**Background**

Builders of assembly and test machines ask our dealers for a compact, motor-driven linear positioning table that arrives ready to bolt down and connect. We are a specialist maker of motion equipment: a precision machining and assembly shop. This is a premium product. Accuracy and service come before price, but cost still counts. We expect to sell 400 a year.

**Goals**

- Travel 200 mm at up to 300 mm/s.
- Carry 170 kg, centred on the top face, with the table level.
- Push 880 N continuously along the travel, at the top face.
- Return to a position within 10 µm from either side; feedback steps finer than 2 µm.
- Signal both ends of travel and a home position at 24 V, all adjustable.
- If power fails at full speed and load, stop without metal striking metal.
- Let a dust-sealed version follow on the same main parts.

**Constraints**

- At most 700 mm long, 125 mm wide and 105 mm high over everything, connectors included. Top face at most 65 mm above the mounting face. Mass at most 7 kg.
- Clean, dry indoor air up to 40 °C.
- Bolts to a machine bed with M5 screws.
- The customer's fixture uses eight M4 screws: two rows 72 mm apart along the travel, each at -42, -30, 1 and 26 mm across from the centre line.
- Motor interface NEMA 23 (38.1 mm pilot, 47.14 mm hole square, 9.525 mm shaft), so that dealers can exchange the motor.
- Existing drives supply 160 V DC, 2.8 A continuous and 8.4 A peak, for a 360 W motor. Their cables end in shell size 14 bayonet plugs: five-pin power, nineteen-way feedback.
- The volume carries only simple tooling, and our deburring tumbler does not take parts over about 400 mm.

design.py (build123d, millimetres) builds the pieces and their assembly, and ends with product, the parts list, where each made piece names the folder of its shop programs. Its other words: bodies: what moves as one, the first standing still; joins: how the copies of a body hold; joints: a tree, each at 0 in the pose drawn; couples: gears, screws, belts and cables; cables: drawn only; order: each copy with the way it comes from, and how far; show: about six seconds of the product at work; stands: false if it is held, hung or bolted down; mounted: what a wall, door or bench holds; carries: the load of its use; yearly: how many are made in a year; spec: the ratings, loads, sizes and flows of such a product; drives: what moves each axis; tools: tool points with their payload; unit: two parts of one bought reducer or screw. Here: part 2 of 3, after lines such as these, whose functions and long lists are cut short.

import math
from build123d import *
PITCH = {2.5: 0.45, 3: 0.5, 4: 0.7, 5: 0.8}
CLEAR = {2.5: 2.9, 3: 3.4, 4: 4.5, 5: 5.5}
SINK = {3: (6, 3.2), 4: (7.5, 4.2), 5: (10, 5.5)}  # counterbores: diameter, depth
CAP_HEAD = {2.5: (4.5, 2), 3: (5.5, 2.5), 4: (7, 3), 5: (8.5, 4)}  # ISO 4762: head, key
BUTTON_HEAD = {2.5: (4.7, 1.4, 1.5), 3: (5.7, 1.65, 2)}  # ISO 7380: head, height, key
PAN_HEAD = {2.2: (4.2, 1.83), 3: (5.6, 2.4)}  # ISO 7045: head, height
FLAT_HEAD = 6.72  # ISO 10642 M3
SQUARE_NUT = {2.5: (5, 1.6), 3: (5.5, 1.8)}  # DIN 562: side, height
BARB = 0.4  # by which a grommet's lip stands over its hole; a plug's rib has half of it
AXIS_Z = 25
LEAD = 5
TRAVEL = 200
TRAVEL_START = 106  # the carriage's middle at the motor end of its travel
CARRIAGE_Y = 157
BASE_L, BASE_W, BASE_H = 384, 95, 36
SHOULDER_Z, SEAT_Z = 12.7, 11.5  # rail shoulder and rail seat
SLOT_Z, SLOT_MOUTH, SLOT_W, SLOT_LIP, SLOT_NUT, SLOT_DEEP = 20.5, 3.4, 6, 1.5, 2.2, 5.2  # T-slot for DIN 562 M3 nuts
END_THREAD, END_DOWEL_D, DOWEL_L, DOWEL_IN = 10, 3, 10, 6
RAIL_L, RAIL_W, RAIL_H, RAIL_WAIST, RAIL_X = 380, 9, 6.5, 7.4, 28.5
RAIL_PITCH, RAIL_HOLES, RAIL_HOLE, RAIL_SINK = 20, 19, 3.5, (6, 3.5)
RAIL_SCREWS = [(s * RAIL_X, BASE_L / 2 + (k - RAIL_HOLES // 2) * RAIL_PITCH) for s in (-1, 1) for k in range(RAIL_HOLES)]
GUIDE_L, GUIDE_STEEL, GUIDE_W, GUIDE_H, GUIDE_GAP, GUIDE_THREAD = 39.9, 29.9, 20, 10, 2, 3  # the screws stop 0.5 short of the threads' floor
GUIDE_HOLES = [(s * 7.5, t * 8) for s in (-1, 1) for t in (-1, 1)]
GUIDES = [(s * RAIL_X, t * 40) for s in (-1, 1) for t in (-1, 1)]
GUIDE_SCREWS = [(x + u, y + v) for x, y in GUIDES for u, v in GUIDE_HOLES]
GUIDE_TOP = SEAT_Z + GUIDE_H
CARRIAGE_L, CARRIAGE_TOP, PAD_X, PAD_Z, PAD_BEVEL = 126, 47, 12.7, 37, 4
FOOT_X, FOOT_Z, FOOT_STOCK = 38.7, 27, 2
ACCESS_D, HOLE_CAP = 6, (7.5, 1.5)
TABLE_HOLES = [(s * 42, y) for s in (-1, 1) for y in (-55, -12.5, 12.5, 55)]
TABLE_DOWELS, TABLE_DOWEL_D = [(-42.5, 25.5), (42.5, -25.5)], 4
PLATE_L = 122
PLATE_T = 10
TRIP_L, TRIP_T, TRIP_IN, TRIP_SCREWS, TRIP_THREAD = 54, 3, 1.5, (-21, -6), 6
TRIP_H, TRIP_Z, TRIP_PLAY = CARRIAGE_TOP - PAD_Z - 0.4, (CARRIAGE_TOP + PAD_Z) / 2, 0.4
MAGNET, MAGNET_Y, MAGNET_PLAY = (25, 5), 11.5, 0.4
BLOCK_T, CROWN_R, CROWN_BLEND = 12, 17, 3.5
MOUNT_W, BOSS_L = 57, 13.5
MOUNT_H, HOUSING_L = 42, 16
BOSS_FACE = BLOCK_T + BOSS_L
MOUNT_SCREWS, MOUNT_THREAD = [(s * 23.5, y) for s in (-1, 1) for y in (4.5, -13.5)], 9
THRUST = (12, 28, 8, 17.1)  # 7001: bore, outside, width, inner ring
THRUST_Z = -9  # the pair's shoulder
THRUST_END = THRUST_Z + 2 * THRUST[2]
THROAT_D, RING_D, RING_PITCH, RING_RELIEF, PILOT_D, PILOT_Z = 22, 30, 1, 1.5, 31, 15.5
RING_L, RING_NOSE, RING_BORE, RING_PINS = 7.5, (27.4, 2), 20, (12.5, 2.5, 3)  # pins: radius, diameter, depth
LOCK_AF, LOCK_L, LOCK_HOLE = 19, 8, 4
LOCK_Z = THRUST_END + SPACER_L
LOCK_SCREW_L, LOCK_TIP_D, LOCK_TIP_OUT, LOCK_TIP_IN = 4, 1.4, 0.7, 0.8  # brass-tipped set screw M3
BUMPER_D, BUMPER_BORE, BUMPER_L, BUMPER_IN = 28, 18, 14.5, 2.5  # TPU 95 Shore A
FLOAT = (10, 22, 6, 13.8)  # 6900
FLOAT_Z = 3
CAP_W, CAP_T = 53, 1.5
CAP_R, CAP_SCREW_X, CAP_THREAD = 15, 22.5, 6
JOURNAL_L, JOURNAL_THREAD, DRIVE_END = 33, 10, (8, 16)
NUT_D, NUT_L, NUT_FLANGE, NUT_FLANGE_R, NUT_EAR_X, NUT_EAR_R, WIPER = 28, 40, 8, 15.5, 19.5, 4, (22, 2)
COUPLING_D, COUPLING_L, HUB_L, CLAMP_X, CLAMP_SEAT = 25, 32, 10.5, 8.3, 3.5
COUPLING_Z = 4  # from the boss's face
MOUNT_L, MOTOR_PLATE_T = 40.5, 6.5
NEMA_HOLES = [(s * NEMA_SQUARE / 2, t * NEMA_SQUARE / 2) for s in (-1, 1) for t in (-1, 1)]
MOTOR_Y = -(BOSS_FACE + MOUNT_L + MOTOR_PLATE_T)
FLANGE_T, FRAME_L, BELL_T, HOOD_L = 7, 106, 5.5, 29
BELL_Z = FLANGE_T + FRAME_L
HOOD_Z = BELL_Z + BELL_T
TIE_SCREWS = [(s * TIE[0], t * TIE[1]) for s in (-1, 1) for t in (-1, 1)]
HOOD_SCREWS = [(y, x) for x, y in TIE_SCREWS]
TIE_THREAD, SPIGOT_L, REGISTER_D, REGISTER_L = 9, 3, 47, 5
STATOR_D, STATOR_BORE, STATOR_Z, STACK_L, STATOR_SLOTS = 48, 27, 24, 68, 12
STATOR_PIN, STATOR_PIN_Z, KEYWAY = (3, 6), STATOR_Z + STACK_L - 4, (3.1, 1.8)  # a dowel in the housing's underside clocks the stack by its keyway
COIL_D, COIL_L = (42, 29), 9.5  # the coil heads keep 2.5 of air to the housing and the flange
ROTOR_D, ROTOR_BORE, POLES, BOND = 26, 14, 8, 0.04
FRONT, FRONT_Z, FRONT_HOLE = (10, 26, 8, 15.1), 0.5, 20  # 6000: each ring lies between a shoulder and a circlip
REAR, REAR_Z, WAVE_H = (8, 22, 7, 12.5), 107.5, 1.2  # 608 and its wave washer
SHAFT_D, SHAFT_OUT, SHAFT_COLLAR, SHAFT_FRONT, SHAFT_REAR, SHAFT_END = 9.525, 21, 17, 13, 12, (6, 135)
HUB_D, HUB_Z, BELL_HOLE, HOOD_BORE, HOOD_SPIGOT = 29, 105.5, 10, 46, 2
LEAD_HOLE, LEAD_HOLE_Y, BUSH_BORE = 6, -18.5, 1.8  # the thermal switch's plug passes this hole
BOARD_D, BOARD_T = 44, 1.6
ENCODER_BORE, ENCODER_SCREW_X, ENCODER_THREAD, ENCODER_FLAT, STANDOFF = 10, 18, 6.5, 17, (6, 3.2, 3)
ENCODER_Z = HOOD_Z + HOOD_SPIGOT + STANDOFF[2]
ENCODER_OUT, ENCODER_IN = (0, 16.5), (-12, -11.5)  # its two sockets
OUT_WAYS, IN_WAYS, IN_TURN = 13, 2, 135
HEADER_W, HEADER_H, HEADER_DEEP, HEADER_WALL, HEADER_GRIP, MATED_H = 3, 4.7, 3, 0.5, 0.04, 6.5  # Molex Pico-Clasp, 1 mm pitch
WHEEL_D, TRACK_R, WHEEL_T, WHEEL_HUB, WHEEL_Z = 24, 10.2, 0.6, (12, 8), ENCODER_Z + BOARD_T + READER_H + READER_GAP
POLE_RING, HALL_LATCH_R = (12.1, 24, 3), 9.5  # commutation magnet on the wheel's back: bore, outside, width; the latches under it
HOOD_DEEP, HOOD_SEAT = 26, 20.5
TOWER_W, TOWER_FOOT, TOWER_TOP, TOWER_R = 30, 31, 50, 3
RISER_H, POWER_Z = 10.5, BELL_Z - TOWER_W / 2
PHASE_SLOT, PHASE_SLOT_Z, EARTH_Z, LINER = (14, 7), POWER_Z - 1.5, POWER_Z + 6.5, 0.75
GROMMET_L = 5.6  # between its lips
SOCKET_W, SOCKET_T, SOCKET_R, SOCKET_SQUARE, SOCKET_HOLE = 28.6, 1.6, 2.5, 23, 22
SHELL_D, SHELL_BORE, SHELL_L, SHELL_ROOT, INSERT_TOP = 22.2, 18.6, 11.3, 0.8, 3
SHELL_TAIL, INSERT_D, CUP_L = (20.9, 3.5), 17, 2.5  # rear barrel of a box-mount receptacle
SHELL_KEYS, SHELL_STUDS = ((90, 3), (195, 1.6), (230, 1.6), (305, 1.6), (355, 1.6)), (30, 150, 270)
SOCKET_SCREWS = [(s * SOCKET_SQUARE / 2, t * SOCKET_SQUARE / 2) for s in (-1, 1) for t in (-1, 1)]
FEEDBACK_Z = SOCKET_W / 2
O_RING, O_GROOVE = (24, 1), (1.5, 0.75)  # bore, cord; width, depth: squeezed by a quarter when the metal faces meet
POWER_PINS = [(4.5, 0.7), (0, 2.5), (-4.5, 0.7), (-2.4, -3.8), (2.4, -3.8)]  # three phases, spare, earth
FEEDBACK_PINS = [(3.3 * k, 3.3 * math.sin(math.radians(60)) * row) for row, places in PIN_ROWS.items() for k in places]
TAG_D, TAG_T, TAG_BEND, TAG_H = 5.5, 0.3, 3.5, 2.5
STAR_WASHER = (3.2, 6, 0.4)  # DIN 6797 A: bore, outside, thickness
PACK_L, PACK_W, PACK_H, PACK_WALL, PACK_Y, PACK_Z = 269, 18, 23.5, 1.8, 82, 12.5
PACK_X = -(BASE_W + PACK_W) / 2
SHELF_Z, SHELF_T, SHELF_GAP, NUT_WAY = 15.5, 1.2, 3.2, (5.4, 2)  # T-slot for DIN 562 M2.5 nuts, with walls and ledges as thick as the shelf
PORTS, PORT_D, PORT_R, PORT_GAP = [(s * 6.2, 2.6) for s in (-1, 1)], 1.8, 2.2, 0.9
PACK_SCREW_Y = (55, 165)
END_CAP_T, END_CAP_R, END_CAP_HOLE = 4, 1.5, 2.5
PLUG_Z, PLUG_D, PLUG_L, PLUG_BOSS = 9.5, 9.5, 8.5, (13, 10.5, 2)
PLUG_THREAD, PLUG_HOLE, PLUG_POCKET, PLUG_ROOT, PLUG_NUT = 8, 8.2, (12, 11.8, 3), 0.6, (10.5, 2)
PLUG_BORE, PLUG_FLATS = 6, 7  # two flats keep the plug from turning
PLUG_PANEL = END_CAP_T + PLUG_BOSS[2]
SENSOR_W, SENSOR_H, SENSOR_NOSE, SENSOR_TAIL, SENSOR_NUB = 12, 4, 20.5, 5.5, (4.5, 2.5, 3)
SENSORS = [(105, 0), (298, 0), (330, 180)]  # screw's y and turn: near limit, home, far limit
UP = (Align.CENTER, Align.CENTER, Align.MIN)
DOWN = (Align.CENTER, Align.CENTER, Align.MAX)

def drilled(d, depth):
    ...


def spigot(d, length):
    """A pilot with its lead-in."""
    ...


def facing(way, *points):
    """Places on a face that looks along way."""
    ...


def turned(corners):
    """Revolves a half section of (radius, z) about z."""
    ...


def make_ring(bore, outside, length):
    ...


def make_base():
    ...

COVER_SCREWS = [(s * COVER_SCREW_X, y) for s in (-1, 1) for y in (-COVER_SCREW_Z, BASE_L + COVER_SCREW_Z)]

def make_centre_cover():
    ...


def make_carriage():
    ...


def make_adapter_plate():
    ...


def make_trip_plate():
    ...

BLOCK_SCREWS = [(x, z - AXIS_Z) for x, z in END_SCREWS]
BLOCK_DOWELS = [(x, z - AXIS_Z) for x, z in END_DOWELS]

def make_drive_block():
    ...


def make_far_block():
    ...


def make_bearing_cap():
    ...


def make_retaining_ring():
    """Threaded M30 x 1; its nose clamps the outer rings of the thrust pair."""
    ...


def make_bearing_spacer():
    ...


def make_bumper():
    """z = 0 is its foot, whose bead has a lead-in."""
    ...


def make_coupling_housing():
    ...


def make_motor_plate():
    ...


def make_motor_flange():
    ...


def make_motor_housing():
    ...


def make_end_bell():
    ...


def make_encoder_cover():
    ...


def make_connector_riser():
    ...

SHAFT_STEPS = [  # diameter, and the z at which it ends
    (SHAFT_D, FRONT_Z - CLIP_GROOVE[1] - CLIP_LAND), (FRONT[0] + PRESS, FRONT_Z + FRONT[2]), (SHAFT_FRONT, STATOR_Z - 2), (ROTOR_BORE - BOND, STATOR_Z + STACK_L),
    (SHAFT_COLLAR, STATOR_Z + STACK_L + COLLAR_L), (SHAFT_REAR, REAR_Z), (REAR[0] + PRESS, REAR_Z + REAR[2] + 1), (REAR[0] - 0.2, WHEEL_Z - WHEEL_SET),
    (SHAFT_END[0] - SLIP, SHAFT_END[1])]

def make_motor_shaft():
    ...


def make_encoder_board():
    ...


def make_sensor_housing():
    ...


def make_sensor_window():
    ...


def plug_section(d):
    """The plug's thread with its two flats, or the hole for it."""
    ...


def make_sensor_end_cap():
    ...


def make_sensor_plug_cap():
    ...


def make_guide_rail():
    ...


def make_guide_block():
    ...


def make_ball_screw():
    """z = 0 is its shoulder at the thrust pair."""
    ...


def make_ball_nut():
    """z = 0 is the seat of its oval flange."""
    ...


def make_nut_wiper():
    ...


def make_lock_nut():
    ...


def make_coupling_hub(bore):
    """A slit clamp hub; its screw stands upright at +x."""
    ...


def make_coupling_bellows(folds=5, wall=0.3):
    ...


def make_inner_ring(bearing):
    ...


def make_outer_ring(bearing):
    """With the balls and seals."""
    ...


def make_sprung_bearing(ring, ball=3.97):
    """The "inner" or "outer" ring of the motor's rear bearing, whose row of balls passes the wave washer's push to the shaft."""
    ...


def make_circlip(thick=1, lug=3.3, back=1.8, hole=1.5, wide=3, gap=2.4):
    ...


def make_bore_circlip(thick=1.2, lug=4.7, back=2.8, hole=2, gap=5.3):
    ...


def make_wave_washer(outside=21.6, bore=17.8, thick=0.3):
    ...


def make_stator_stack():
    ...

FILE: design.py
def make_stator_winding():
    """The coil heads at one end of the stack."""
    with BuildPart() as coils:
        add(make_ring(COIL_D[1], COIL_D[0], COIL_L))
        fillet(coils.edges().group_by(Axis.Z)[-1], 2)
        with Locations((0, 0, COIL_L / 4)):
            with PolarLocations(sum(COIL_D) / 4, STATOR_SLOTS, 360 / STATOR_SLOTS / 2):
                Box(COIL_D[0] / 4, 0.8, COIL_L, align=UP, mode=Mode.SUBTRACT)
    return coils.part


def make_rotor():
    with BuildPart() as rotor:
        add(make_ring(ROTOR_BORE, ROTOR_D, STACK_L))
        with PolarLocations(ROTOR_D / 2, POLES):  # between the magnets
            Box(5, 0.8, STACK_L, align=UP, mode=Mode.SUBTRACT)
    return rotor.part


WHEEL_SCREW_Z = (WHEEL_T + POLE_RING[2] + WHEEL_HUB[1]) / 2


def make_code_wheel():
    with BuildPart() as wheel:
        add(make_ring(SHAFT_END[0], WHEEL_D, WHEEL_T))
        add(make_ring(SHAFT_END[0], *WHEEL_HUB))
        with facing((1, 0, 0), (WHEEL_HUB[0] / 2, 0, WHEEL_SCREW_Z)):
            drilled(2.5, WHEEL_HUB[0] / 2)
    return wheel.part


def make_phase_grommet():
    """z = 0 is the underside of its flange."""
    with BuildPart() as grommet:
        for grow, z, length in ((LINER, 0, LINER), (0, 0, -GROMMET_L), (BARB, -GROMMET_L, -LINER)):
            with BuildSketch(Plane.XY.offset(z)):
                SlotOverall(*[size + 2 * grow for size in PHASE_SLOT])
                SlotOverall(*[size - 2 * LINER for size in PHASE_SLOT], mode=Mode.SUBTRACT)
            extrude(amount=length)
    return grommet.part


def make_lead_bush():
    """z = 0 is the inner mouth of its hole; it has a lip at each end, and a slit by which it goes round the leads."""
    r, bore, length = LEAD_HOLE / 2, BUSH_BORE / 2, SPIGOT_L + BELL_T + HOOD_SPIGOT
    with BuildPart() as bush:
        turned([(bore, -LINER), (r - BARB / 2, -LINER), (r + BARB, 0), (r, 0), (r, length), (r + LINER, length), (r + LINER, length + LINER), (bore, length + LINER)])
        Box(LEAD_HOLE, 0.2, 3 * length, align=(Align.MIN, Align.CENTER, Align.CENTER), mode=Mode.SUBTRACT)
    return bush.part


def make_o_ring():
    with BuildPart() as ring:
        Torus(sum(O_RING) / 2, O_RING[1] / 2)
    return ring.part


def make_earth_washer(teeth=6):
    with BuildPart() as washer:
        add(make_ring(*STAR_WASHER))
        with PolarLocations(STAR_WASHER[1] / 2, teeth):
            Box(1.4, 1.2, STAR_WASHER[2], align=UP, mode=Mode.SUBTRACT)
    return washer.part


def make_earth_tag():
    with BuildPart() as tag:
        Cylinder(TAG_D / 2, TAG_T, align=UP)
        Box(TAG_BEND, 2, TAG_T, align=(Align.MIN, Align.CENTER, Align.MIN))
        with Locations((TAG_BEND, 0, 0)):
            Box(TAG_T, 2, TAG_H, align=UP)
        Hole(1.6)
    return tag.part


# ---- Bought: connectors and switches
def make_receptacle_shell():
    """z = 0 is the underside of its flange."""
    top = SOCKET_T + SHELL_L
    with BuildPart() as shell:
        with BuildSketch():
            RectangleRounded(SOCKET_W, SOCKET_W, SOCKET_R)
            with Locations(*SOCKET_SCREWS):
                Circle(CLEAR[2.5] / 2, mode=Mode.SUBTRACT)
        extrude(amount=SOCKET_T)
        spigot(SHELL_D, top)
        fillet([e for e in shell.edges().filter_by(GeomType.CIRCLE).filter_by_position(Axis.Z, SOCKET_T, SOCKET_T) if abs(e.radius - SHELL_D / 2) < 1e-6], SHELL_ROOT)
        Cylinder(SHELL_TAIL[0] / 2, SHELL_TAIL[1], align=DOWN)
        for angle in SHELL_STUDS:  # bayonet pins
            with Locations(Rot(0, 0, angle) * Pos(SHELL_D / 2, 0, top - 3) * Rot(0, 90, 0)):
                Cylinder(1, 2.6)
        Hole(INSERT_D / 2)
        with Locations((0, 0, top)):
            drilled(SHELL_BORE, top - INSERT_TOP)
        for angle, width in SHELL_KEYS:
            with Locations(Rot(0, 0, angle) * Pos(SHELL_BORE / 2, 0, top)):
                Box(1.8, width, top - INSERT_TOP, align=DOWN, mode=Mode.SUBTRACT)
    return shell.part


def make_receptacle_insert(pins, pin_d):
    with BuildPart() as insert:
        with Locations((0, 0, INSERT_TOP)):
            Cylinder(INSERT_D / 2, INSERT_TOP + SHELL_TAIL[1], align=DOWN)
            Cylinder(SHELL_BORE / 2, 1, align=UP)
        with Locations(*pins):
            Hole(pin_d / 2)
    return insert.part


def make_contact(d, length):
    with BuildPart() as pin:
        Cylinder(d / 2, length, align=UP)
        fillet(pin.edges().group_by(Axis.Z)[-1], 0.4 * d)
    return pin.part


def header_nose(ways, grip=0):
    """What enters a board socket: a flat tongue with two keys on one side."""
    with BuildSketch() as nose:
        Rectangle(ways + 0.6, HEADER_W - 3 * HEADER_WALL + grip)
        with Locations((0, HEADER_WALL / 2)):
            with GridLocations(ways - 0.2, 0, 2, 1):
                Rectangle(0.8, HEADER_W - 2 * HEADER_WALL)
    return nose.sketch


def make_board_socket(ways):
    with BuildPart() as socket:
        Box(ways + 2, HEADER_W, HEADER_H, align=UP)
        extrude(Plane.XY.offset(HEADER_H) * header_nose(ways), -HEADER_DEEP, mode=Mode.SUBTRACT)
    return socket.part


def make_lead_plug(ways):
    """z = 0 is its seat on the socket."""
    with BuildPart() as plug:
        Box(ways + 2, HEADER_W, MATED_H - HEADER_H, align=UP)
        extrude(header_nose(ways, HEADER_GRIP), -HEADER_DEEP)
    return plug.part


PLUG_PINS = [(2 * math.cos(math.radians(a)), 2 * math.sin(math.radians(a))) for a in range(18, 378, 72)]


def make_sensor_plug():
    """z = 0 is its seat on the cap."""
    with BuildPart() as plug:
        spigot(PLUG_D, PLUG_L)
        extrude(plug_section(PLUG_THREAD), 0.5 - PLUG_PANEL)
        Hole(PLUG_BORE / 2)
        with Locations((0, 0, PLUG_L)):
            drilled(PLUG_D - 1.8, PLUG_L - 2)
        with Locations((0, PLUG_D / 2 - 0.9, 2)):  # key
            Box(1.2, 1, PLUG_L - 3, align=UP)
    return plug.part


def make_sensor_plug_insert():
    with BuildPart() as insert:
        with Locations((0, 0, 2)):
            Cylinder(PLUG_BORE / 2, PLUG_PANEL + 1.5, align=DOWN)
        with Locations(*PLUG_PINS):
            Hole(0.4)
    return insert.part


def make_sensor_plug_nut():
    with BuildPart() as nut:
        add(make_ring(PLUG_THREAD, *PLUG_NUT))
        with PolarLocations(PLUG_NUT[0] / 2, 2):  # slots for its spanner
            Box(1.2, 1.2, PLUG_NUT[1], align=UP, mode=Mode.SUBTRACT)
    return nut.part


def make_trip_magnet():
    with BuildPart() as magnet:
        Box(*MAGNET, TRIP_T, align=UP)
        chamfer(magnet.edges(), 0.2)
    return magnet.part


def make_hall_switch():
    """Its origin is under its screw; the lead leaves toward +y, and it senses at the middle of its top."""
    with BuildPart() as switch:
        with BuildSketch():
            with Locations((0, SENSOR_TAIL)):
                RectangleRounded(SENSOR_W, SENSOR_NOSE + SENSOR_TAIL, 1, align=(Align.CENTER, Align.MAX))
            Circle(CLEAR[2.5] / 2, mode=Mode.SUBTRACT)
        extrude(amount=SENSOR_H)
        with Locations((0, SENSOR_TAIL, SENSOR_H / 2)):
            Box(*SENSOR_NUB, align=(Align.CENTER, Align.MIN, Align.CENTER))
    return switch.part


# ---- Bought: fasteners
def shank(d, length):
    turned([(0, -length), (0.38 * d, -length), (d / 2, 0.12 * d - length), (d / 2, 0), (0, 0)])


def hex_socket(key, top, depth):
    with BuildSketch(Plane.XY.offset(top)) as socket:
        RegularPolygon(key / 2, 6, major_radius=False)
    extrude(socket.sketch, -depth, mode=Mode.SUBTRACT)


def make_cap_screw(d, length):
    head, key = CAP_HEAD[d]
    with BuildPart() as screw:
        shank(d, length)
        turned([(0, 0), (head / 2, 0), (head / 2, 0.9 * d), (head / 2 - 0.08 * d, d), (0, d)])
        hex_socket(key, d, 0.55 * d)
    return screw.part


def make_button_screw(d, length):
    head, high, key = BUTTON_HEAD[d]
    with BuildPart() as screw:
        shank(d, length)
        with BuildSketch(Plane.XZ):
            with BuildLine():
                Polyline((0.2 * head, high), (0, high), (0, 0), (head / 2, 0), (head / 2, 0.15 * high))
                RadiusArc((head / 2, 0.15 * high), (0.2 * head, high), -0.62 * head)
            make_face()
        revolve(axis=Axis.Z)
        hex_socket(key, high, 0.6 * high)
    return screw.part


def make_pan_screw(d, length):
    head, high = PAN_HEAD[d]
    with BuildPart() as screw:
        shank(d, length)
        Cylinder(head / 2, high, align=UP)
        fillet(screw.edges().group_by(Axis.Z)[-1], 0.5 * high)
        with Locations(Pos(0, 0, high), Location((0, 0, high), (0, 0, 90))):
            Box(0.5 * head, 0.12 * head, 0.6 * high, align=DOWN, mode=Mode.SUBTRACT)
    return screw.part


def make_countersunk_screw(d, length):
    with BuildPart() as screw:
        shank(d, length)
        Cone(d / 2, FLAT_HEAD / 2, (FLAT_HEAD - d) / 2, align=DOWN)
        hex_socket(2, 0, 1.3)
    return screw.part


def make_set_screw(d, length, key):
    with BuildPart() as screw:
        shank(d, length)
        hex_socket(key, 0, 0.45 * d)
    return screw.part


def make_lock_screw():
    """z = 0 is the end of its brass tip."""
    with BuildPart() as screw:
        with Locations((0, 0, LOCK_TIP_OUT)):
            Cylinder(1.5, LOCK_SCREW_L - LOCK_TIP_OUT, align=UP)
            chamfer(screw.edges().filter_by(GeomType.CIRCLE), 0.6 * PITCH[3])
            Cylinder(LOCK_TIP_D / 2, LOCK_TIP_IN, align=UP, mode=Mode.SUBTRACT)
        hex_socket(1.5, LOCK_SCREW_L, 1.2)
    return screw.part


def make_lock_screw_tip():
    with BuildPart() as tip:
        Cylinder(LOCK_TIP_D / 2, LOCK_TIP_OUT + LOCK_TIP_IN, align=UP)
        chamfer(tip.edges().sort_by(Axis.Z)[0], 0.08 * LOCK_TIP_D)
    return tip.part


def make_square_nut(d):
    side, high = SQUARE_NUT[d]
    with BuildPart() as nut:
        Box(side, side, high, align=UP)
        Hole(d / 2)
    return nut.part


def make_hole_cap():
    """A disc with a barbed rib round it."""
    r, high = HOLE_CAP[0] / 2, HOLE_CAP[1]
    with BuildPart() as cap:
        turned([(0, 0), (r - 0.2, 0), (r + BARB / 2, 0.6 * high), (r - 0.05, 0.6 * high), (r - 0.05, high), (0, high)])
    return cap.part


def make_pin(d, length, edge):
    with BuildPart() as pin:
        Cylinder(d / 2, length, align=UP)
        chamfer(pin.edges().filter_by(GeomType.CIRCLE), edge)
    return pin.part


# ---- Places
BASE_Z = MOUNT_W / 2 - AXIS_Z  # the size 23 motor reaches so far below the base
BASE = Pos(0, 0, BASE_Z)
DRIVE = BASE * Location((0, 0, AXIS_Z), (90, 0, 0))
FAR = BASE * Plane((0, BASE_L, AXIS_Z), x_dir=(-1, 0, 0), z_dir=(0, 1, 0)).location
MOUNT = DRIVE * Pos(0, 0, BOSS_FACE)
MOTOR = DRIVE * Pos(0, 0, -MOTOR_Y)
TABLE = BASE * Pos(0, CARRIAGE_Y, 0)
NUT = Pos(0, CARRIAGE_Y - CARRIAGE_L / 2, 0) * DRIVE
TRIP = TABLE * Plane((TRIP_IN - BASE_W / 2, 0, TRIP_Z), x_dir=(0, 1, 0), z_dir=(-1, 0, 0)).location
RISER = BASE * Pos(0, MOTOR_Y - POWER_Z, AXIS_Z + MOUNT_W / 2)
POWER = RISER * Pos(0, 0, RISER_H)
FEEDBACK = BASE * Pos(0, MOTOR_Y - HOOD_Z - FEEDBACK_Z, AXIS_Z + TOWER_TOP)
EARTH = RISER * Pos(0, POWER_Z - EARTH_Z, STAR_WASHER[2])
PACK = BASE * Pos(PACK_X, PACK_Y, PACK_Z)
NEAR_CAP = PACK * Rot(90, 0, 0)
FAR_CAP = PACK * Plane((0, PACK_L, 0), x_dir=(-1, 0, 0), z_dir=(0, 1, 0)).location
PLUG = NEAR_CAP * Pos(0, PLUG_Z, PLUG_PANEL)
SWITCHES = [BASE * Location((PACK_X, y, PACK_Z + SHELF_Z), (0, 0, turn)) for y, turn in SENSORS]
OUT_SOCKET = MOTOR * Pos(*ENCODER_OUT, ENCODER_Z + BOARD_T)
IN_SOCKET = MOTOR * Location((*ENCODER_IN, ENCODER_Z + BOARD_T), (0, 0, IN_TURN))
FLIP = Rot(0, 180, 0)
HUBS = (COUPLING_Z, COUPLING_Z + COUPLING_L - HUB_L)
LOCK_SCREW = DRIVE * Location((0, -THRUST[0] / 2, LOCK_Z + LOCK_L / 2), (90, 0, 0))
CONTACT_Z, CONTACT_L = -SHELL_TAIL[1] - CUP_L, 16
EARTH_TURN = math.degrees(math.atan2(POWER_PINS[4][1] + EARTH_Z - POWER_Z, POWER_PINS[4][0]))

if __name__ == "__main__":
    rail, guide, bumper, seal, shell, switch = make_guide_rail(), make_guide_block(), make_bumper(), make_o_ring(), make_receptacle_shell(), make_hall_switch()
    m3x8, m3x10, m4x16 = make_cap_screw(3, 8), make_cap_screw(3, 10), make_cap_screw(4, 16)
    m2_5x8, m3x6, plug = make_button_screw(2.5, 8), make_button_screw(3, 6), make_hole_cap()
    end_dowel, power_pin, feedback_pin = make_pin(END_DOWEL_D, DOWEL_L, 0.3), make_contact(1.6, CONTACT_L), make_contact(1, CONTACT_L)
    assembly = Compound(children=[
        BASE * make_base(),  # Base-1
        *[BASE * Pos(s * RAIL_X, BASE_L / 2, SEAT_Z) * rail for s in (-1, 1)],  # Guide rail
        *[BASE * Pos(x, y, SEAT_Z + RAIL_H - RAIL_SINK[1]) * m3x8 for x, y in RAIL_SCREWS],  # Rail screw
        *[TABLE * Pos(x, y, SEAT_Z) * guide for x, y in GUIDES],  # Guide block
        TABLE * make_carriage(),  # Carriage-1
        *[TABLE * Pos(x, y, FOOT_Z) * m3x8 for x, y in GUIDE_SCREWS],  # Guide screw
        *[TABLE * Pos(x, y, CARRIAGE_TOP - HOLE_CAP[1]) * plug for x, y in GUIDE_SCREWS],  # Hole cap
        *[TABLE * Pos(x, y, CARRIAGE_TOP - DOWEL_IN) * make_pin(TABLE_DOWEL_D, DOWEL_L, 0.4) for x, y in TABLE_DOWELS],  # Plate dowel
        TABLE * Pos(0, 0, CARRIAGE_TOP) * make_adapter_plate(),  # Adapter plate-1
        *[TABLE * Pos(x, y, CARRIAGE_TOP + PLATE_T - SINK[5][1]) * make_cap_screw(5, 12) for x, y in TABLE_HOLES if abs(y) > PLATE_L / 4],  # Plate screw
        TRIP * make_trip_plate(),  # Trip plate-1
        TRIP * Pos(MAGNET_Y, 0, 0) * make_trip_magnet(),  # Trip magnet-1
        *[TRIP * Pos(y, 0, TRIP_T) * make_countersunk_screw(3, 8) for y in TRIP_SCREWS],  # Trip screw
        DRIVE * Pos(0, 0, THRUST_Z) * make_ball_screw(),  # Ball screw-1
        NUT * make_ball_nut(),  # Ball nut-1
        *[NUT * Pos(0, 0, z) * make_nut_wiper() for z in (NUT_FLANGE - WIPER[1], -NUT_L)],  # Nut wiper
        *[NUT * Pos(s * NUT_EAR_X, 0, NUT_FLANGE) * m4x16 for s in (-1, 1)],  # Nut screw
        DRIVE * make_drive_block(),  # Drive block-1
        FAR * make_far_block(),  # Far block-1
        *[end * Pos(x, y, -DOWEL_IN) * end_dowel for end in (DRIVE, FAR) for x, y in BLOCK_DOWELS],  # Block dowel
        *[end * Pos(x, y, BLOCK_T - SINK[4][1]) * m4x16 for end in (DRIVE, FAR) for x, y in BLOCK_SCREWS],  # Block screw
        DRIVE * Pos(0, 0, BUMPER_IN - HOUSING_L) * FLIP * bumper,  # Bumper-1
        FAR * Pos(0, 0, BUMPER_IN) * FLIP * bumper,  # Bumper-2
        *[DRIVE * Pos(0, 0, THRUST_Z + k * THRUST[2]) * make_inner_ring(THRUST) for k in (0, 1)],  # Thrust bearing inner
        *[DRIVE * Pos(0, 0, THRUST_Z + k * THRUST[2]) * make_outer_ring(THRUST) for k in (0, 1)],  # Thrust bearing outer
        DRIVE * Pos(0, 0, THRUST_END) * make_retaining_ring(),  # Retaining ring-1
        DRIVE * Pos(0, 0, THRUST_END) * make_bearing_spacer(),  # Bearing spacer-1
        DRIVE * Pos(0, 0, LOCK_Z) * make_lock_nut(),  # Lock nut-1
        LOCK_SCREW * make_lock_screw(),  # Lock screw-1
        LOCK_SCREW * make_lock_screw_tip(),  # Lock screw tip-1
        FAR * Pos(0, 0, FLOAT_Z) * make_inner_ring(FLOAT),  # Floating bearing inner-1
        FAR * Pos(0, 0, FLOAT_Z) * make_outer_ring(FLOAT),  # Floating bearing outer-1
        FAR * Pos(0, 0, FLOAT_Z + FLOAT[2]) * make_circlip(),  # Circlip-1
        FAR * Pos(0, 0, BLOCK_T) * make_bearing_cap(),  # Bearing cap-1
        *[FAR * Pos(s * CAP_SCREW_X, 0, BLOCK_T + CAP_T) * m3x6 for s in (-1, 1)],  # Bearing cap screw
        BASE * make_centre_cover(),  # Centre cover-1
        *[BASE * Pos(x, y, BASE_H) * make_button_screw(2.5, 6) for x, y in COVER_SCREWS],  # Cover screw
        MOUNT * make_coupling_housing(),  # Coupling housing-1
        MOUNT * Pos(0, 0, MOUNT_L) * make_motor_plate(),  # Motor plate-1
        *[MOUNT * Pos(x, y, MOUNT_L + MOTOR_PLATE_T - SINK[4][1]) * make_cap_screw(4, 50) for x, y in MOUNT_SCREWS],  # Mount screw
        MOUNT * Pos(0, 0, HUBS[0]) * make_coupling_hub(DRIVE_END[0]),  # Coupling screw hub-1
        MOUNT * Pos(0, 0, HUBS[0] + HUB_L) * make_coupling_bellows(),  # Coupling bellows-1
        MOUNT * Pos(0, 0, HUBS[1]) * make_coupling_hub(SHAFT_D),  # Coupling motor hub-1
        *[MOUNT * Location((CLAMP_X, CLAMP_SEAT, z + HUB_L / 2), (-90, 0, 0)) * m3x10 for z in HUBS],  # Clamp screw
        MOTOR * make_motor_flange(),  # Motor flange-1
        *[MOTOR * Pos(x, y, FLANGE_T) * make_cap_screw(4, 12) for x, y in NEMA_HOLES],  # Motor screw
        MOTOR * make_motor_housing(),  # Motor housing-1
        MOTOR * make_end_bell(),  # End bell-1
        *[MOTOR * Pos(x, y, SINK[3][1]) * FLIP * m3x10 for x, y in TIE_SCREWS],  # Tie screw
        *[MOTOR * Pos(x, y, HOOD_Z - SINK[3][1]) * m3x10 for x, y in TIE_SCREWS],  # Tie screw
        MOTOR * Pos(0, 0, STATOR_Z) * make_stator_stack(),  # Stator-1
        MOTOR * Location((0, -MOUNT_W / 2, STATOR_PIN_Z), (-90, 0, 0)) * make_pin(*STATOR_PIN, 0.3),  # Stator dowel-1
        *[MOTOR * end * make_stator_winding() for end in (Pos(0, 0, STATOR_Z) * FLIP, Pos(0, 0, STATOR_Z + STACK_L))],  # Stator winding
        MOTOR * Pos(0, 0, STATOR_Z) * make_rotor(),  # Rotor-1
        MOTOR * make_motor_shaft(),  # Motor shaft-1
        MOTOR * Pos(0, 0, FRONT_Z) * make_inner_ring(FRONT),  # Front bearing inner-1
        MOTOR * Pos(0, 0, FRONT_Z) * make_outer_ring(FRONT),  # Front bearing outer-1
        MOTOR * Pos(0, 0, FRONT_Z) * FLIP * make_circlip(),  # Circlip-2
        MOTOR * Pos(0, 0, FRONT_Z + FRONT[2]) * make_bore_circlip(),  # Bore circlip-1
        MOTOR * Pos(0, 0, REAR_Z) * make_sprung_bearing("inner"),  # Rear bearing inner-1
        MOTOR * Pos(0, 0, REAR_Z) * make_sprung_bearing("outer"),  # Rear bearing outer-1
        MOTOR * Pos(0, 0, REAR_Z + REAR[2]) * make_wave_washer(),  # Wave washer-1
        *[MOTOR * Pos(s * ENCODER_SCREW_X, 0, HOOD_Z + HOOD_SPIGOT) * make_ring(STANDOFF[1], STANDOFF[0], STANDOFF[2]) for s in (-1, 1)],  # Board spacer
        MOTOR * Pos(0, 0, ENCODER_Z) * make_encoder_board(),  # Encoder board-1
        *[MOTOR * Pos(s * ENCODER_SCREW_X, 0, ENCODER_Z + BOARD_T) * make_pan_screw(3, 10) for s in (-1, 1)],  # Encoder board screw
        OUT_SOCKET * make_board_socket(OUT_WAYS),  # Feedback lead socket-1
        OUT_SOCKET * Pos(0, 0, HEADER_H) * make_lead_plug(OUT_WAYS),  # Feedback lead plug-1
        IN_SOCKET * make_board_socket(IN_WAYS),  # Thermal lead socket-1
        IN_SOCKET * Pos(0, 0, HEADER_H) * make_lead_plug(IN_WAYS),  # Thermal lead plug-1
        MOTOR * Pos(0, 0, WHEEL_Z) * make_code_wheel(),  # Code wheel-1
        MOTOR * Pos(0, 0, WHEEL_Z + WHEEL_T) * make_ring(*POLE_RING),  # Commutation magnet-1
        MOTOR * Location((SHAFT_STEPS[-1][0] / 2 + 3, 0, WHEEL_Z + WHEEL_SCREW_Z), (0, 90, 0)) * make_set_screw(2.5, 3, 1.3),  # Code wheel screw-1
        MOTOR * Pos(0, 0, HOOD_Z) * make_encoder_cover(),  # Encoder cover-1
        *[MOTOR * Pos(x, y, HOOD_Z + HOOD_SEAT) * make_cap_screw(3, 25) for x, y in HOOD_SCREWS],  # Encoder cover screw
        RISER * make_connector_riser(),  # Connector riser-1
        RISER * Pos(0, POWER_Z - PHASE_SLOT_Z, 0) * make_phase_grommet(),  # Phase grommet-1
        MOTOR * Pos(0, LEAD_HOLE_Y, BELL_Z - SPIGOT_L) * make_lead_bush(),  # Lead bush-1
        EARTH * Pos(0, 0, -STAR_WASHER[2]) * make_earth_washer(),  # Earth washer-1
        EARTH * Rot(0, 0, EARTH_TURN) * make_earth_tag(),  # Earth tag-1
        EARTH * Pos(0, 0, TAG_T) * make_button_screw(3, 5),  # Earth screw-1
        *[face * Pos(0, 0, -O_GROOVE[1] / 2) * seal for face in (RISER * FLIP, POWER, FEEDBACK)],  # Connector seal
        POWER * shell,  # Power connector-1
        POWER * make_receptacle_insert(POWER_PINS, 1.6),  # Power insert-1
        *[POWER * Pos(x, y, CONTACT_Z) * power_pin for x, y in POWER_PINS],  # Power contact
        *[POWER * Pos(x, y, SOCKET_T) * make_button_screw(2.5, 16) for x, y in SOCKET_SCREWS],  # Power connector screw
        FEEDBACK * shell,  # Feedback connector-1
        FEEDBACK * make_receptacle_insert(FEEDBACK_PINS, 1),  # Feedback insert-1
        *[FEEDBACK * Pos(x, y, CONTACT_Z) * feedback_pin for x, y in FEEDBACK_PINS],  # Feedback contact
        *[FEEDBACK * Pos(x, y, SOCKET_T) * m2_5x8 for x, y in SOCKET_SCREWS],  # Feedback connector screw
        PACK * make_sensor_housing(),  # Sensor housing-1
        PACK * make_sensor_window(),  # Sensor window-1
        *[BASE * Location((SLOT_LIP - BASE_W / 2, PACK_Y + y, SLOT_Z), (0, 90, 0)) * make_square_nut(3) for y in PACK_SCREW_Y],  # Slot nut
        *[BASE * Location((-BASE_W / 2 - PACK_WALL, PACK_Y + y, SLOT_Z), (0, -90, 0)) * m3x6 for y in PACK_SCREW_Y],  # Pack screw
        *[place * switch for place in SWITCHES],  # Hall switch
        *[place * Pos(0, 0, SENSOR_H) * m2_5x8 for place in SWITCHES],  # Switch screw
        *[place * Pos(0, 0, -SHELF_T - SQUARE_NUT[2.5][1]) * make_square_nut(2.5) for place in SWITCHES],  # Switch nut
        FAR_CAP * make_sensor_end_cap(),  # Sensor end cap-1
        NEAR_CAP * make_sensor_plug_cap(),  # Sensor plug cap-1
        *[cap * Pos(x, y, END_CAP_T) * make_pan_screw(2.2, 9.5) for cap in (NEAR_CAP, FAR_CAP) for x, y in PORTS],  # Sensor cap screw
        PLUG * make_sensor_plug(),  # Sensor plug-1
        PLUG * make_sensor_plug_insert(),  # Sensor plug insert-1
        *[PLUG * Pos(x, y, -PLUG_PANEL - 1.5) * make_contact(0.8, 14) for x, y in PLUG_PINS],  # Sensor plug contact
        PLUG * Pos(0, 0, PLUG_POCKET[2] - PLUG_PANEL - PLUG_NUT[1]) * make_sensor_plug_nut(),  # Sensor plug nut-1
    ])


# ---- The product
def copies(name, last, first=1):
    return [f"{name}-{k}" for k in range(first, last + 1)]

def made(folder, material, finish, **more):
    return {"folder": folder, "material": material, "finish": finish, **more}


def bought(name, material, finish, grams, **more):
    return {"bought": name, "material": material, "finish": finish, "grams": grams, **more}


def standard(name, finish="blackened steel"):
    return {"bought": name, "finish": finish}


def thread(male, d, start, end, pitch=None):
    return {"male": male, "d": d, "pitch": pitch or PITCH[d], "from": list(start), "to": list(end)}


def put(names, way, travel):
    return {"put": names if isinstance(names, list) else [names], "from": way, "travel": travel}


def lead(d, finish, *points):
    """A cable on the frame, through (point, direction) pairs."""
    return {"d": d, "finish": finish, "through": [["frame", [round(v, 2) for v in at], list(way)] for at, way in points]}


def in_motor(x, y, z):
    return (x, MOTOR_Y - z, BASE_Z + AXIS_Z + y)


def in_pack(x, y, z):
    return (PACK_X + x, y, BASE_Z + PACK_Z + z)


TOP, BOTTOM, REARWARD, FORWARD, LEFT, RIGHT = [0, 0, 1], [0, 0, -1], [0, -1, 0], [0, 1, 0], [-1, 0, 0], [1, 0, 0]
ANODISED, BLACK_ANODISED, BRIGHT = "anodised aluminium", "black anodised", "stainless steel"
MATT, DULL_NICKEL = "#a0a39f aluminium", "#8c8b82 nickel"
RAIL_UNIT = "profile rail and carriage miniature 9, long, 380 long, 2.55 kN"
SCREW_UNIT = "ball screw and preloaded nut 16 x 5, ground, oval flange, thread 378 long, 7.5 kN"
THRUST_UNIT = "angular contact ball bearing 7001, 12 x 28 x 8, matched back to back, 5.4 kN"
REAR_UNIT = "deep groove ball bearing 608-2RZ C3, 8 x 22 x 7, 3.4 kN"
COUPLING_UNIT = "bellows coupling 25 x 32 with clamp hubs, bores 8 and 9.525, 4 N m"
MOTOR_UNIT = "frameless brushless servo motor 48 x 68, bore 14, 0.95 N m, 2.6 N m peak, 160 V 2.8 A, class F, with keyway and thermal switch"
POWER_UNIT = "bayonet connector receptacle, shell 14, 5 pins, 600 V 13 A"
FEEDBACK_UNIT = "bayonet connector receptacle, shell 14, 19 ways with 14 pins, 7.5 A"
PLUG_UNIT = "miniature circular panel connector, 5 pins, 60 V 3 A"
LOCK_UNIT = "set screw with brass tip M3 x 4, socket 1.5"
TRAVEL_RANGE = [TRAVEL_START - CARRIAGE_Y, TRAVEL_START + TRAVEL - CARRIAGE_Y]
CUP_Y = MOUNT_W / 2 + RISER_H + CONTACT_Z  # the power contacts' solder cups, above the axis
SOCKET_Z = ENCODER_Z + BOARD_T + MATED_H  # the backs of the encoder board's plugs
EXIT_Z, WAY_Z, EXIT_Y = SHELF_Z + SENSOR_H / 2, 3.2, SENSOR_TAIL + SENSOR_NUB[1]  # the switches' leads
LOOP = (EXIT_Z - WAY_Z) / 2
BESIDE_CARRIAGE = [f"Rail screw-{k}" for k, (x, y) in enumerate(RAIL_SCREWS, 1) if x < 0 and abs(y - CARRIAGE_Y) > CARRIAGE_L / 2 + RAIL_SINK[0]]


def round_axis(r, angle, z, way):
    """A point of a lead that runs round the motor's axis; way is 1 where the angle rises."""
    c, s = math.cos(math.radians(angle)), math.sin(math.radians(angle))
    return in_motor(r * c, r * s, z), (round(-way * s, 3), 0, round(way * c, 3))


def thermal_lead(side, rise=2):
    """One of the thermal switch's pair: from the coil heads straight through the end bell, and over in a half circle to its socket."""
    hole, socket = Vector(0, LEAD_HOLE_Y), Vector(ENCODER_IN)
    middle, way, r = (hole + socket) / 2, (socket - hole).normalized(), (socket - hole).length / 2 + side / 2
    start, end = middle - way * r, middle + way * r
    return lead(0.8, "yellow rubber", *[(in_motor(start.X, start.Y, z), REARWARD) for z in (STATOR_Z + STACK_L + COIL_L, SOCKET_Z + rise)],
                (in_motor(middle.X, middle.Y, SOCKET_Z + rise + r), (round(way.X, 3), 0, round(way.Y, 3))),
                *[(in_motor(end.X, end.Y, z), FORWARD) for z in (SOCKET_Z + rise, SOCKET_Z)])


def feedback_lead(bend=9, loop=((13.5, 56), (12, -25), (11.5, -105), (11, -180))):
    """From the encoder board once round the inside of the cover, so that the cover comes off far enough to pull the plug."""
    return lead(2.8, "grey rubber", (in_motor(*ENCODER_OUT, SOCKET_Z), REARWARD), *[round_axis(r, a, SOCKET_Z + bend, -1) for r, a in loop],
                (in_motor(0, TOWER_TOP + CONTACT_Z, HOOD_Z + FEEDBACK_Z), TOP))


def switch_lead(sensor, slot_x, way_x, pin):
    """From a switch down through the shelf's slot, and along the wire way to the plug."""
    y, turn = SENSORS[sensor]
    if turn:
        start = [(in_pack(slot_x, y - EXIT_Y, EXIT_Z), REARWARD), (in_pack(slot_x, y - EXIT_Y - LOOP, WAY_Z + LOOP), BOTTOM), (in_pack(slot_x, y - EXIT_Y - 2 * LOOP, WAY_Z), REARWARD)]
    else:
        start = [(in_pack(slot_x, y + EXIT_Y, EXIT_Z), FORWARD), (in_pack(slot_x, y + EXIT_Y + LOOP, WAY_Z + LOOP), BOTTOM), (in_pack(slot_x, y + EXIT_Y, WAY_Z), REARWARD)]
    along = [(in_pack(way_x, at, WAY_Z), REARWARD) for at in (y - 40, PACK_Y + 50) if sensor]
    return lead(1.5, "black rubber", *start, *along, (in_pack(way_x, PACK_Y + 22, WAY_Z), REARWARD),
                (in_pack(PLUG_PINS[pin][0], PACK_Y + 1.5, PLUG_Z + PLUG_PINS[pin][1]), REARWARD))


product = {
    "name": "Ball screw positioning table with servo motor",
    "yearly": 400,
    "pieces": {
        "Base": made("base", "aluminium 6063-T6", ANODISED),
        "Centre cover": made("centre_cover", "aluminium 6063-T6", ANODISED),
        "Carriage": made("carriage", "aluminium 6063-T6", ANODISED),
        "Adapter plate": made("adapter_plate", "mild steel S235", "#aaa99e nickel"),
        "Trip plate": made("trip_plate", "aluminium 5052-H32", ANODISED),
        "Drive block": made("drive_block", "aluminium 6061-T6", BLACK_ANODISED, threads=[thread(False, RING_D, (0, 0, THRUST_END + 1), (0, 0, PILOT_Z), RING_PITCH)]),
        "Far block": made("far_block", "aluminium 6061-T6", BLACK_ANODISED),
        "Bearing cap": made("bearing_cap", "aluminium 5052-H32", BLACK_ANODISED),
        "Retaining ring": made("retaining_ring", "free-cutting steel 11SMnPb30", "blackened steel", threads=[thread(True, RING_D, (0, 0, RING_NOSE[1]), (0, 0, RING_L), RING_PITCH)]),
        "Bearing spacer": made("bearing_spacer", "steel C45", "blackened steel"),
        "Bumper": made("bumper", "TPU", "black rubber"),
        "Coupling housing": made("coupling_housing", "aluminium 6061-T6", BLACK_ANODISED),
        "Motor plate": made("motor_plate", "aluminium 6061-T6", BLACK_ANODISED),
        "Motor flange": made("motor_flange", "aluminium 6061-T6", MATT),
        "Motor housing": made("motor_housing", "aluminium 6063-T6", BLACK_ANODISED),
        "End bell": made("end_bell", "aluminium 6061-T6", MATT),
        "Encoder cover": made("encoder_cover", "aluminium 6061-T6", BLACK_ANODISED),
        "Connector riser": made("connector_riser", "aluminium 6061-T6", BLACK_ANODISED),
        "Motor shaft": made("motor_shaft", "alloy steel 42CrMo4", "ground steel"),
        "Encoder board": made("encoder_board", "FR4", "green"),
        "Sensor housing": made("sensor_housing", "aluminium 6063-T6", ANODISED),
        "Sensor window": made("sensor_window", "PC", "#a89c28 clear plastic"),
        "Sensor end cap": made("sensor_end_cap", "PA6-GF30", "black plastic"),
        "Sensor plug cap": made("sensor_plug_cap", "PA6-GF30", "black plastic"),
        "Guide rail": bought(RAIL_UNIT, "bearing steel", "#7c7d7a steel", 144),
        "Guide block": bought(RAIL_UNIT, "bearing steel", "ground steel", 26, threads=[thread(False, 3, (x, y, GUIDE_H), (x, y, GUIDE_H - GUIDE_THREAD)) for x, y in GUIDE_HOLES]),
        "Ball screw": bought(SCREW_UNIT, "bearing steel", "bright steel", 540, threads=[thread(True, THRUST[0], (0, 0, JOURNAL_L), (0, 0, JOURNAL_L - JOURNAL_THREAD), 1)]),
        "Ball nut": bought(SCREW_UNIT, "bearing steel", "grey steel", 165),
        "Nut wiper": bought(SCREW_UNIT, "acetal", "white plastic", 0.5),
        "Thrust bearing inner": bought(THRUST_UNIT, "bearing steel", "ground steel", 7),
        "Thrust bearing outer": bought(THRUST_UNIT, "bearing steel", "ground steel", 14),
        "Floating bearing inner": standard("BEARING 6900", "ground steel"),
        "Floating bearing outer": standard("BEARING 6900", "ground steel"),
        "Front bearing inner": standard("BEARING 6000", "ground steel"),
        "Front bearing outer": standard("BEARING 6000", "ground steel"),
        "Rear bearing inner": bought(REAR_UNIT, "bearing steel", "ground steel", 3.5),
        "Rear bearing outer": bought(REAR_UNIT, "bearing steel", "ground steel", 9),
        "Lock nut": bought("precision lock nut M12x1, 19 across flats, 8 high", "steel", "blackened steel", 12, threads=[
            thread(False, THRUST[0], (0, 0, 0), (0, 0, LOCK_L), 1), thread(False, 3, (0, -LOCK_AF / 2, LOCK_L / 2), (0, -THRUST[0] / 2, LOCK_L / 2))]),
        "Lock screw": bought(LOCK_UNIT, "steel, 45H", "black steel", 0.12, threads=[thread(True, 3, (0, 0, LOCK_TIP_OUT), (0, 0, LOCK_SCREW_L))]),
        "Lock screw tip": bought(LOCK_UNIT, "brass", "brass", 0.02),
        "Circlip": bought("shaft circlip DIN 471 10 x 1, groove 9.6 x 1.1", "spring steel", "blackened spring steel", 0.43, flexible=True),
        "Bore circlip": bought("bore circlip DIN 472 26 x 1.2, groove 27.2 x 1.3", "spring steel", "blackened spring steel", 1.6),
        "Wave washer": bought("wave spring washer for bearing 608, 21.6 x 17.8 x 0.3, 30 N", "spring steel", "bright steel", 0.28, flexible=True),
        **{name: bought(COUPLING_UNIT, "aluminium", BLACK_ANODISED, 11, threads=[thread(False, 3, (CLAMP_X, -0.5, HUB_L / 2), (CLAMP_X, -8, HUB_L / 2))])
           for name in ("Coupling screw hub", "Coupling motor hub")},
        "Coupling bellows": bought(COUPLING_UNIT, "stainless steel", BRIGHT, 4),
        "Stator": bought(MOTOR_UNIT, "laminated silicon steel", "steel", 570),
        "Stator winding": bought(MOTOR_UNIT, "copper", "copper", 38),
        "Rotor": bought(MOTOR_UNIT, "steel ring with neodymium magnets", "nickel", 188),
        "Commutation magnet": bought("ring magnet 24 x 12.1 x 3, 8 poles on its face, bonded ferrite", "ferrite", "dark grey plastic", 3.7),
        "Code wheel": bought("reflective encoder code wheel 24, bore 6, 800 lines with index", "aluminium", "chrome", 2.5, threads=[
            thread(False, 2.5, (WHEEL_HUB[0] / 2, 0, WHEEL_SCREW_Z), (SHAFT_END[0] / 2, 0, WHEEL_SCREW_Z))]),
        "Feedback lead socket": bought("board socket Molex Pico-Clasp 501331, 13 ways, 50 V 1 A, to 105 C", "pa66", "beige plastic", 0.25),
        "Feedback lead plug": bought("keyed plug Molex Pico-Clasp 501330, 13 ways, 50 V 1 A, to 105 C", "pa66", "white plastic", 0.2),
        "Thermal lead socket": bought("board socket Molex Pico-Clasp 501331, 2 ways, 50 V 1 A, to 105 C", "pa66", "beige plastic", 0.07),
        "Thermal lead plug": bought("keyed plug Molex Pico-Clasp 501330, 2 ways, 50 V 1 A, to 105 C", "pa66", "white plastic", 0.05),
        "Board spacer": bought("aluminium round spacer M3 x 3, plain, outside 6", "aluminium", "plain aluminium", 0.16),
        "Earth tag": bought("earth solder tag M3, short upright tail", "brass, tinned", "tinned", 0.06),
        "Earth washer": bought("toothed lock washer DIN 6797 A for M3, 3.2 x 6 x 0.4", "spring steel", "zinc steel", 0.05),
        "Phase grommet": bought("oval grommet for a slot 14 x 7, silicone", "silicone", "black rubber", 0.25),
        "Lead bush": bought("slit snap-in sleeve grommet for a 6 mm hole, bore 1.8, silicone", "silicone", "black rubber", 0.35),
        "Connector seal": standard("ORING 24x1", "black rubber"),
        "Power connector": bought(POWER_UNIT, "aluminium, nickel plated", DULL_NICKEL, 7),
        "Power insert": bought(POWER_UNIT, "rubber", "black rubber", 2.3),
        "Power contact": bought(POWER_UNIT, "brass, gold plated", "gold", 0.27),
        "Feedback connector": bought(FEEDBACK_UNIT, "aluminium, nickel plated", DULL_NICKEL, 7),
        "Feedback insert": bought(FEEDBACK_UNIT, "rubber", "black rubber", 2.3),
        "Feedback contact": bought(FEEDBACK_UNIT, "brass, gold plated", "gold", 0.1),
        "Hall switch": bought("Hall-effect position sensor, potted, 3 mT, 5 to 24 V 20 mA, with lead", "epoxy", "black plastic", 3),
        "Sensor plug": bought(PLUG_UNIT, "brass, nickel plated", DULL_NICKEL, 2.6, threads=[thread(True, PLUG_THREAD, (0, 0, 0.5 - PLUG_PANEL), (0, 0, 0), 0.5)]),
        "Sensor plug insert": bought(PLUG_UNIT, "pa66", "black plastic", 0.3),
        "Sensor plug contact": bought(PLUG_UNIT, "brass, gold plated", "gold", 0.06),
        "Sensor plug nut": bought("slotted round panel nut M8x0.5, 10.5 wide, 2 thick", "brass", "nickel", 0.6, threads=[thread(False, PLUG_THREAD, (0, 0, 0), (0, 0, PLUG_NUT[1]), 0.5)]),
        "Trip magnet": bought("block magnet 25 x 5 x 3, neodymium N42, magnetised through its thickness", "neodymium", "nickel", 2.8),
        "Hole cap": bought("soft ribbed plug for a 7.5 mm hole", "TPE", "light grey plastic", 0.07),
        "Slot nut": bought("square nut DIN 562 M3", "steel", "zinc steel", 0.33, threads=[thread(False, 3, (0, 0, 0), (0, 0, SQUARE_NUT[3][1]))]),
        "Switch nut": bought("square nut DIN 562 M2.5", "steel", "zinc steel", 0.25, threads=[thread(False, 2.5, (0, 0, 0), (0, 0, SQUARE_NUT[2.5][1]))]),
        "Block dowel": standard("ISO2338 3x10", "ground steel"),
        "Plate dowel": standard("ISO2338 4x10"),
        "Stator dowel": standard("ISO2338 3x6", "ground steel"),
        "Rail screw": standard("ISO4762 M3x8"),
        "Guide screw": standard("ISO4762 M3x8"),
        "Plate screw": standard("ISO4762 M5x12", BRIGHT),
        "Trip screw": standard("ISO10642 M3x8", BRIGHT),
        "Nut screw": standard("ISO4762 M4x16"),
        "Block screw": standard("ISO4762 M4x16"),
        "Bearing cap screw": standard("ISO7380 M3x6"),
        "Cover screw": standard("ISO7380 M2.5x6"),
        "Mount screw": standard("ISO4762 M4x50"),
        "Clamp screw": standard("ISO4762 M3x10"),
        "Motor screw": standard("ISO4762 M4x12", BRIGHT),
        "Tie screw": standard("ISO4762 M3x10"),
        "Encoder board screw": standard("ISO7045 M3x10", BRIGHT),
        "Code wheel screw": standard("ISO4026 M2.5x3"),
        "Encoder cover screw": standard("ISO4762 M3x25"),
        "Earth screw": standard("ISO7380 M3x5", BRIGHT),
        "Power connector screw": standard("ISO7380 M2.5x16"),
        "Feedback connector screw": standard("ISO7380 M2.5x8"),
        "Pack screw": standard("ISO7380 M3x6", BRIGHT),
        "Switch screw": standard("ISO7380 M2.5x8", BRIGHT),
        "Sensor cap screw": standard("TAPPING 2.2x9.5"),
    },
    "bodies": {
        "frame": ["Base-1"],
        "carriage": ["Carriage-1", "Adapter plate-1", "Ball nut-1", "Trip plate-1", "Trip magnet-1", *copies("Guide block", 4), *copies("Guide screw", 16),
                     *copies("Hole cap", 16), *copies("Plate dowel", 2), *copies("Plate screw", 4), *copies("Trip screw", 2), *copies("Nut wiper", 2), *copies("Nut screw", 2)],
        "screw": ["Ball screw-1", *copies("Thrust bearing inner", 2), "Bearing spacer-1", "Lock nut-1", "Lock screw-1", "Lock screw tip-1", "Floating bearing inner-1",
                  *copies("Circlip", 2), "Coupling screw hub-1", "Coupling bellows-1", "Coupling motor hub-1", *copies("Clamp screw", 2), "Motor shaft-1", "Rotor-1",
                  "Front bearing inner-1", "Rear bearing inner-1", "Commutation magnet-1", "Code wheel-1", "Code wheel screw-1"],
    },
    # Every screw but the earth screw, the coupling's and the sensor pack's goes in with medium thread lock
    "joins": [
        *[[name, "Base-1", "press"] for name in copies("Block dowel", 4)],
        *[[name, "Carriage-1", "press"] for name in copies("Plate dowel", 2) + copies("Hole cap", 16)],
        ["Trip magnet-1", "Trip plate-1", "glue"], ["Retaining ring-1", "Drive block-1", "glue"],
        *[[f"{name} lead socket-1", "Encoder board-1", "solder"] for name in ("Feedback", "Thermal")],
        *[[f"{name} lead plug-1", f"{name} lead socket-1", "press"] for name in ("Feedback", "Thermal")],
        ["Phase grommet-1", "Motor housing-1", "snap"], ["Lead bush-1", "End bell-1", "snap"],
        ["Bumper-1", "Drive block-1", "snap"], ["Bumper-2", "Far block-1", "snap"],
        ["Floating bearing inner-1", "Ball screw-1", "press"], ["Circlip-1", "Ball screw-1", "snap"],
        ["Sensor plug insert-1", "Sensor plug-1", "press"], *[[name, "Sensor plug insert-1", "press"] for name in copies("Sensor plug contact", 5)],
        ["Coupling screw hub-1", "Ball screw-1", "clamp"], ["Coupling motor hub-1", "Motor shaft-1", "clamp"],
        ["Stator-1", "Motor housing-1", "press"], ["Stator dowel-1", "Motor housing-1", "press"],
        ["Rotor-1", "Motor shaft-1", "glue"], ["Commutation magnet-1", "Code wheel-1", "glue"],
        ["Circlip-2", "Motor shaft-1", "snap"], ["Bore circlip-1", "Motor flange-1", "snap"],
        ["Front bearing inner-1", "Motor shaft-1", "press"], ["Rear bearing inner-1", "Motor shaft-1", "press"],
    ],
    "joints": [
        {"name": "travel", "type": "slide", "on": "frame", "moves": "carriage", "at": [0, CARRIAGE_Y, BASE_Z + GUIDE_TOP], "axis": FORWARD, "range": TRAVEL_RANGE},
        {"name": "screw", "type": "hinge", "on": "frame", "moves": "screw", "at": [0, 0, BASE_Z + AXIS_Z], "axis": FORWARD},
    ],
    "couples": [{"follows": "screw", "drive": "travel", "ratio": -360 / LEAD, "between": ["Ball screw-1", "Ball nut-1"], "unit": True}],
    # The motor gives 0.95 N m, 2.6 N m at its peak, and 3600 rpm. It has no brake, so the table works level.
    # The limit switches trip about 2 mm beyond each end of the travel, and can be set; from full speed and load the peak thrust stops the table in 4 more.
    # The bumpers stand 7 beyond, and may give 8 before metal meets metal; the 10.7 J of a table that coasts at full speed and load take 6 of these, at 3.5 kN.
    "drives": [{"joint": "travel", "by": ["Stator-1", "Rotor-1"], "rated": 900, "peak": 2700, "speed": 300, "brake": False}],
    "tools": [{"on": "Adapter plate-1", "at": [0, CARRIAGE_Y, BASE_Z + CARRIAGE_TOP + PLATE_T], "payload_kg": 170}],
    "carries": [{"on": ["Adapter plate-1"], "newtons": 1670}],
    # The servo drive, its supplies, their fuses and the emergency stop, which removes the drive's torque, stand in a cabinet.
    # 160 V DC bus, 2.8 A, limited by the drive to 8.4 A: drive -> power connector -> three phase leads -> stator.
    # Earth: power connector -> tag and toothed washer on the motor housing -> bare faces of the riser, flange, end bell and cover.
    # 5 V, 0.2 A: drive -> feedback connector -> 13-core lead -> encoder board (A, B and index as RS-422 pairs to the drive's encoder input;
    #   U, V, W to its commutation input) -> two leads of the winding's thermal switch (to its fault input).
    # The thermal switch opens at 130 C in the winding, about 100 C at the end bell; all that is on the encoder board bears 105 C or more.
    # 24 V, 0.06 A: controller -> sensor plug -> one 3-core lead each to the two limit switches (normally closed) and the home switch.
    "cables": [
        *[lead(1.4, colour, (in_motor(x, math.sqrt((COIL_D[0] / 2) ** 2 - x**2) - 0.7, POWER_Z - y), TOP), (in_motor(x, CUP_Y, POWER_Z - y), TOP))
          for (x, y), colour in zip(POWER_PINS, ("red rubber", "white rubber", "black rubber"))],
        lead(1.4, "green rubber", *[(in_motor(POWER_PINS[4][0], y, POWER_Z - POWER_PINS[4][1]), TOP) for y in (MOUNT_W / 2 + STAR_WASHER[2] + TAG_H, CUP_Y)]),
        thermal_lead(-1), thermal_lead(1), feedback_lead(),
        switch_lead(0, 0, 0, 1), switch_lead(1, -0.8, -1.8, 3), switch_lead(2, 0.8, 1.8, 4),
    ],
    "order": [
        {"put": ["Base-1"]},
        put(copies("Block dowel", 2), REARWARD, 10), put(copies("Block dowel", 4, 3), FORWARD, 10),
        put("Slot nut-1", REARWARD, 145), put("Slot nut-2", FORWARD, 145),
        # The left rail's screws are only started; it takes its place from the guide blocks, and each screw is tightened beside the carriage as that runs along.
        put(copies("Guide rail", 2), TOP, 30), put([name for name in copies("Rail screw", len(RAIL_SCREWS)) if name not in BESIDE_CARRIAGE], TOP, 30),
        # All four guide blocks are pushed against their shoulders and tightened for good.
        {"group": "carriage", "steps": [
            {"put": ["Carriage-1"]},
            put(copies("Guide block", 4), BOTTOM, 20), put(copies("Guide screw", 16), TOP, 30),
            put(copies("Plate dowel", 2), TOP, 10),
            put(["Ball screw-1", "Ball nut-1", *copies("Nut wiper", 2)], REARWARD, 310),
            put("Trip plate-1", LEFT, 10), put("Trip magnet-1", LEFT, 10), put(copies("Trip screw", 2), LEFT, 12)]},
        put("@carriage", REARWARD, 410), put(BESIDE_CARRIAGE, TOP, 30), put(copies("Hole cap", 16), TOP, 5),
        {"group": "drive block", "steps": [{"put": ["Drive block-1"]}, put("Bumper-1", FORWARD, 10)]},
        put("@drive block", REARWARD, 70), put(copies("Block screw", 4), REARWARD, 35),
        put(["Thrust bearing inner-1", "Thrust bearing outer-1"], REARWARD, 55), put(["Thrust bearing inner-2", "Thrust bearing outer-2"], REARWARD, 50),
        put("Retaining ring-1", REARWARD, 40), put("Bearing spacer-1", REARWARD, 40), put("Lock nut-1", REARWARD, 30),
        put(["Lock screw-1", "Lock screw tip-1"], BOTTOM, 25),
        {"group": "far block", "steps": [{"put": ["Far block-1"]}, put("Bumper-2", REARWARD, 10)]},
        put("@far block", FORWARD, 25), put(copies("Block screw", 8, 5), FORWARD, 20),
        put(["Floating bearing inner-1", "Floating bearing outer-1"], FORWARD, 15), put("Circlip-1", FORWARD, 8),
        put("Bearing cap-1", FORWARD, 10), put(copies("Bearing cap screw", 2), FORWARD, 10),
        # With the screw in both its bearings the nut centres itself; its screws are tightened at the motor end of the travel, through the drive block.
        put(copies("Nut screw", 2), REARWARD, 20),
        put("Coupling housing-1", REARWARD, 25), put("Motor plate-1", REARWARD, 10), put(copies("Mount screw", 4), REARWARD, 55),
        put(["Coupling screw hub-1", "Coupling bellows-1", "Coupling motor hub-1"], REARWARD, 50), put("Clamp screw-1", TOP, 35),
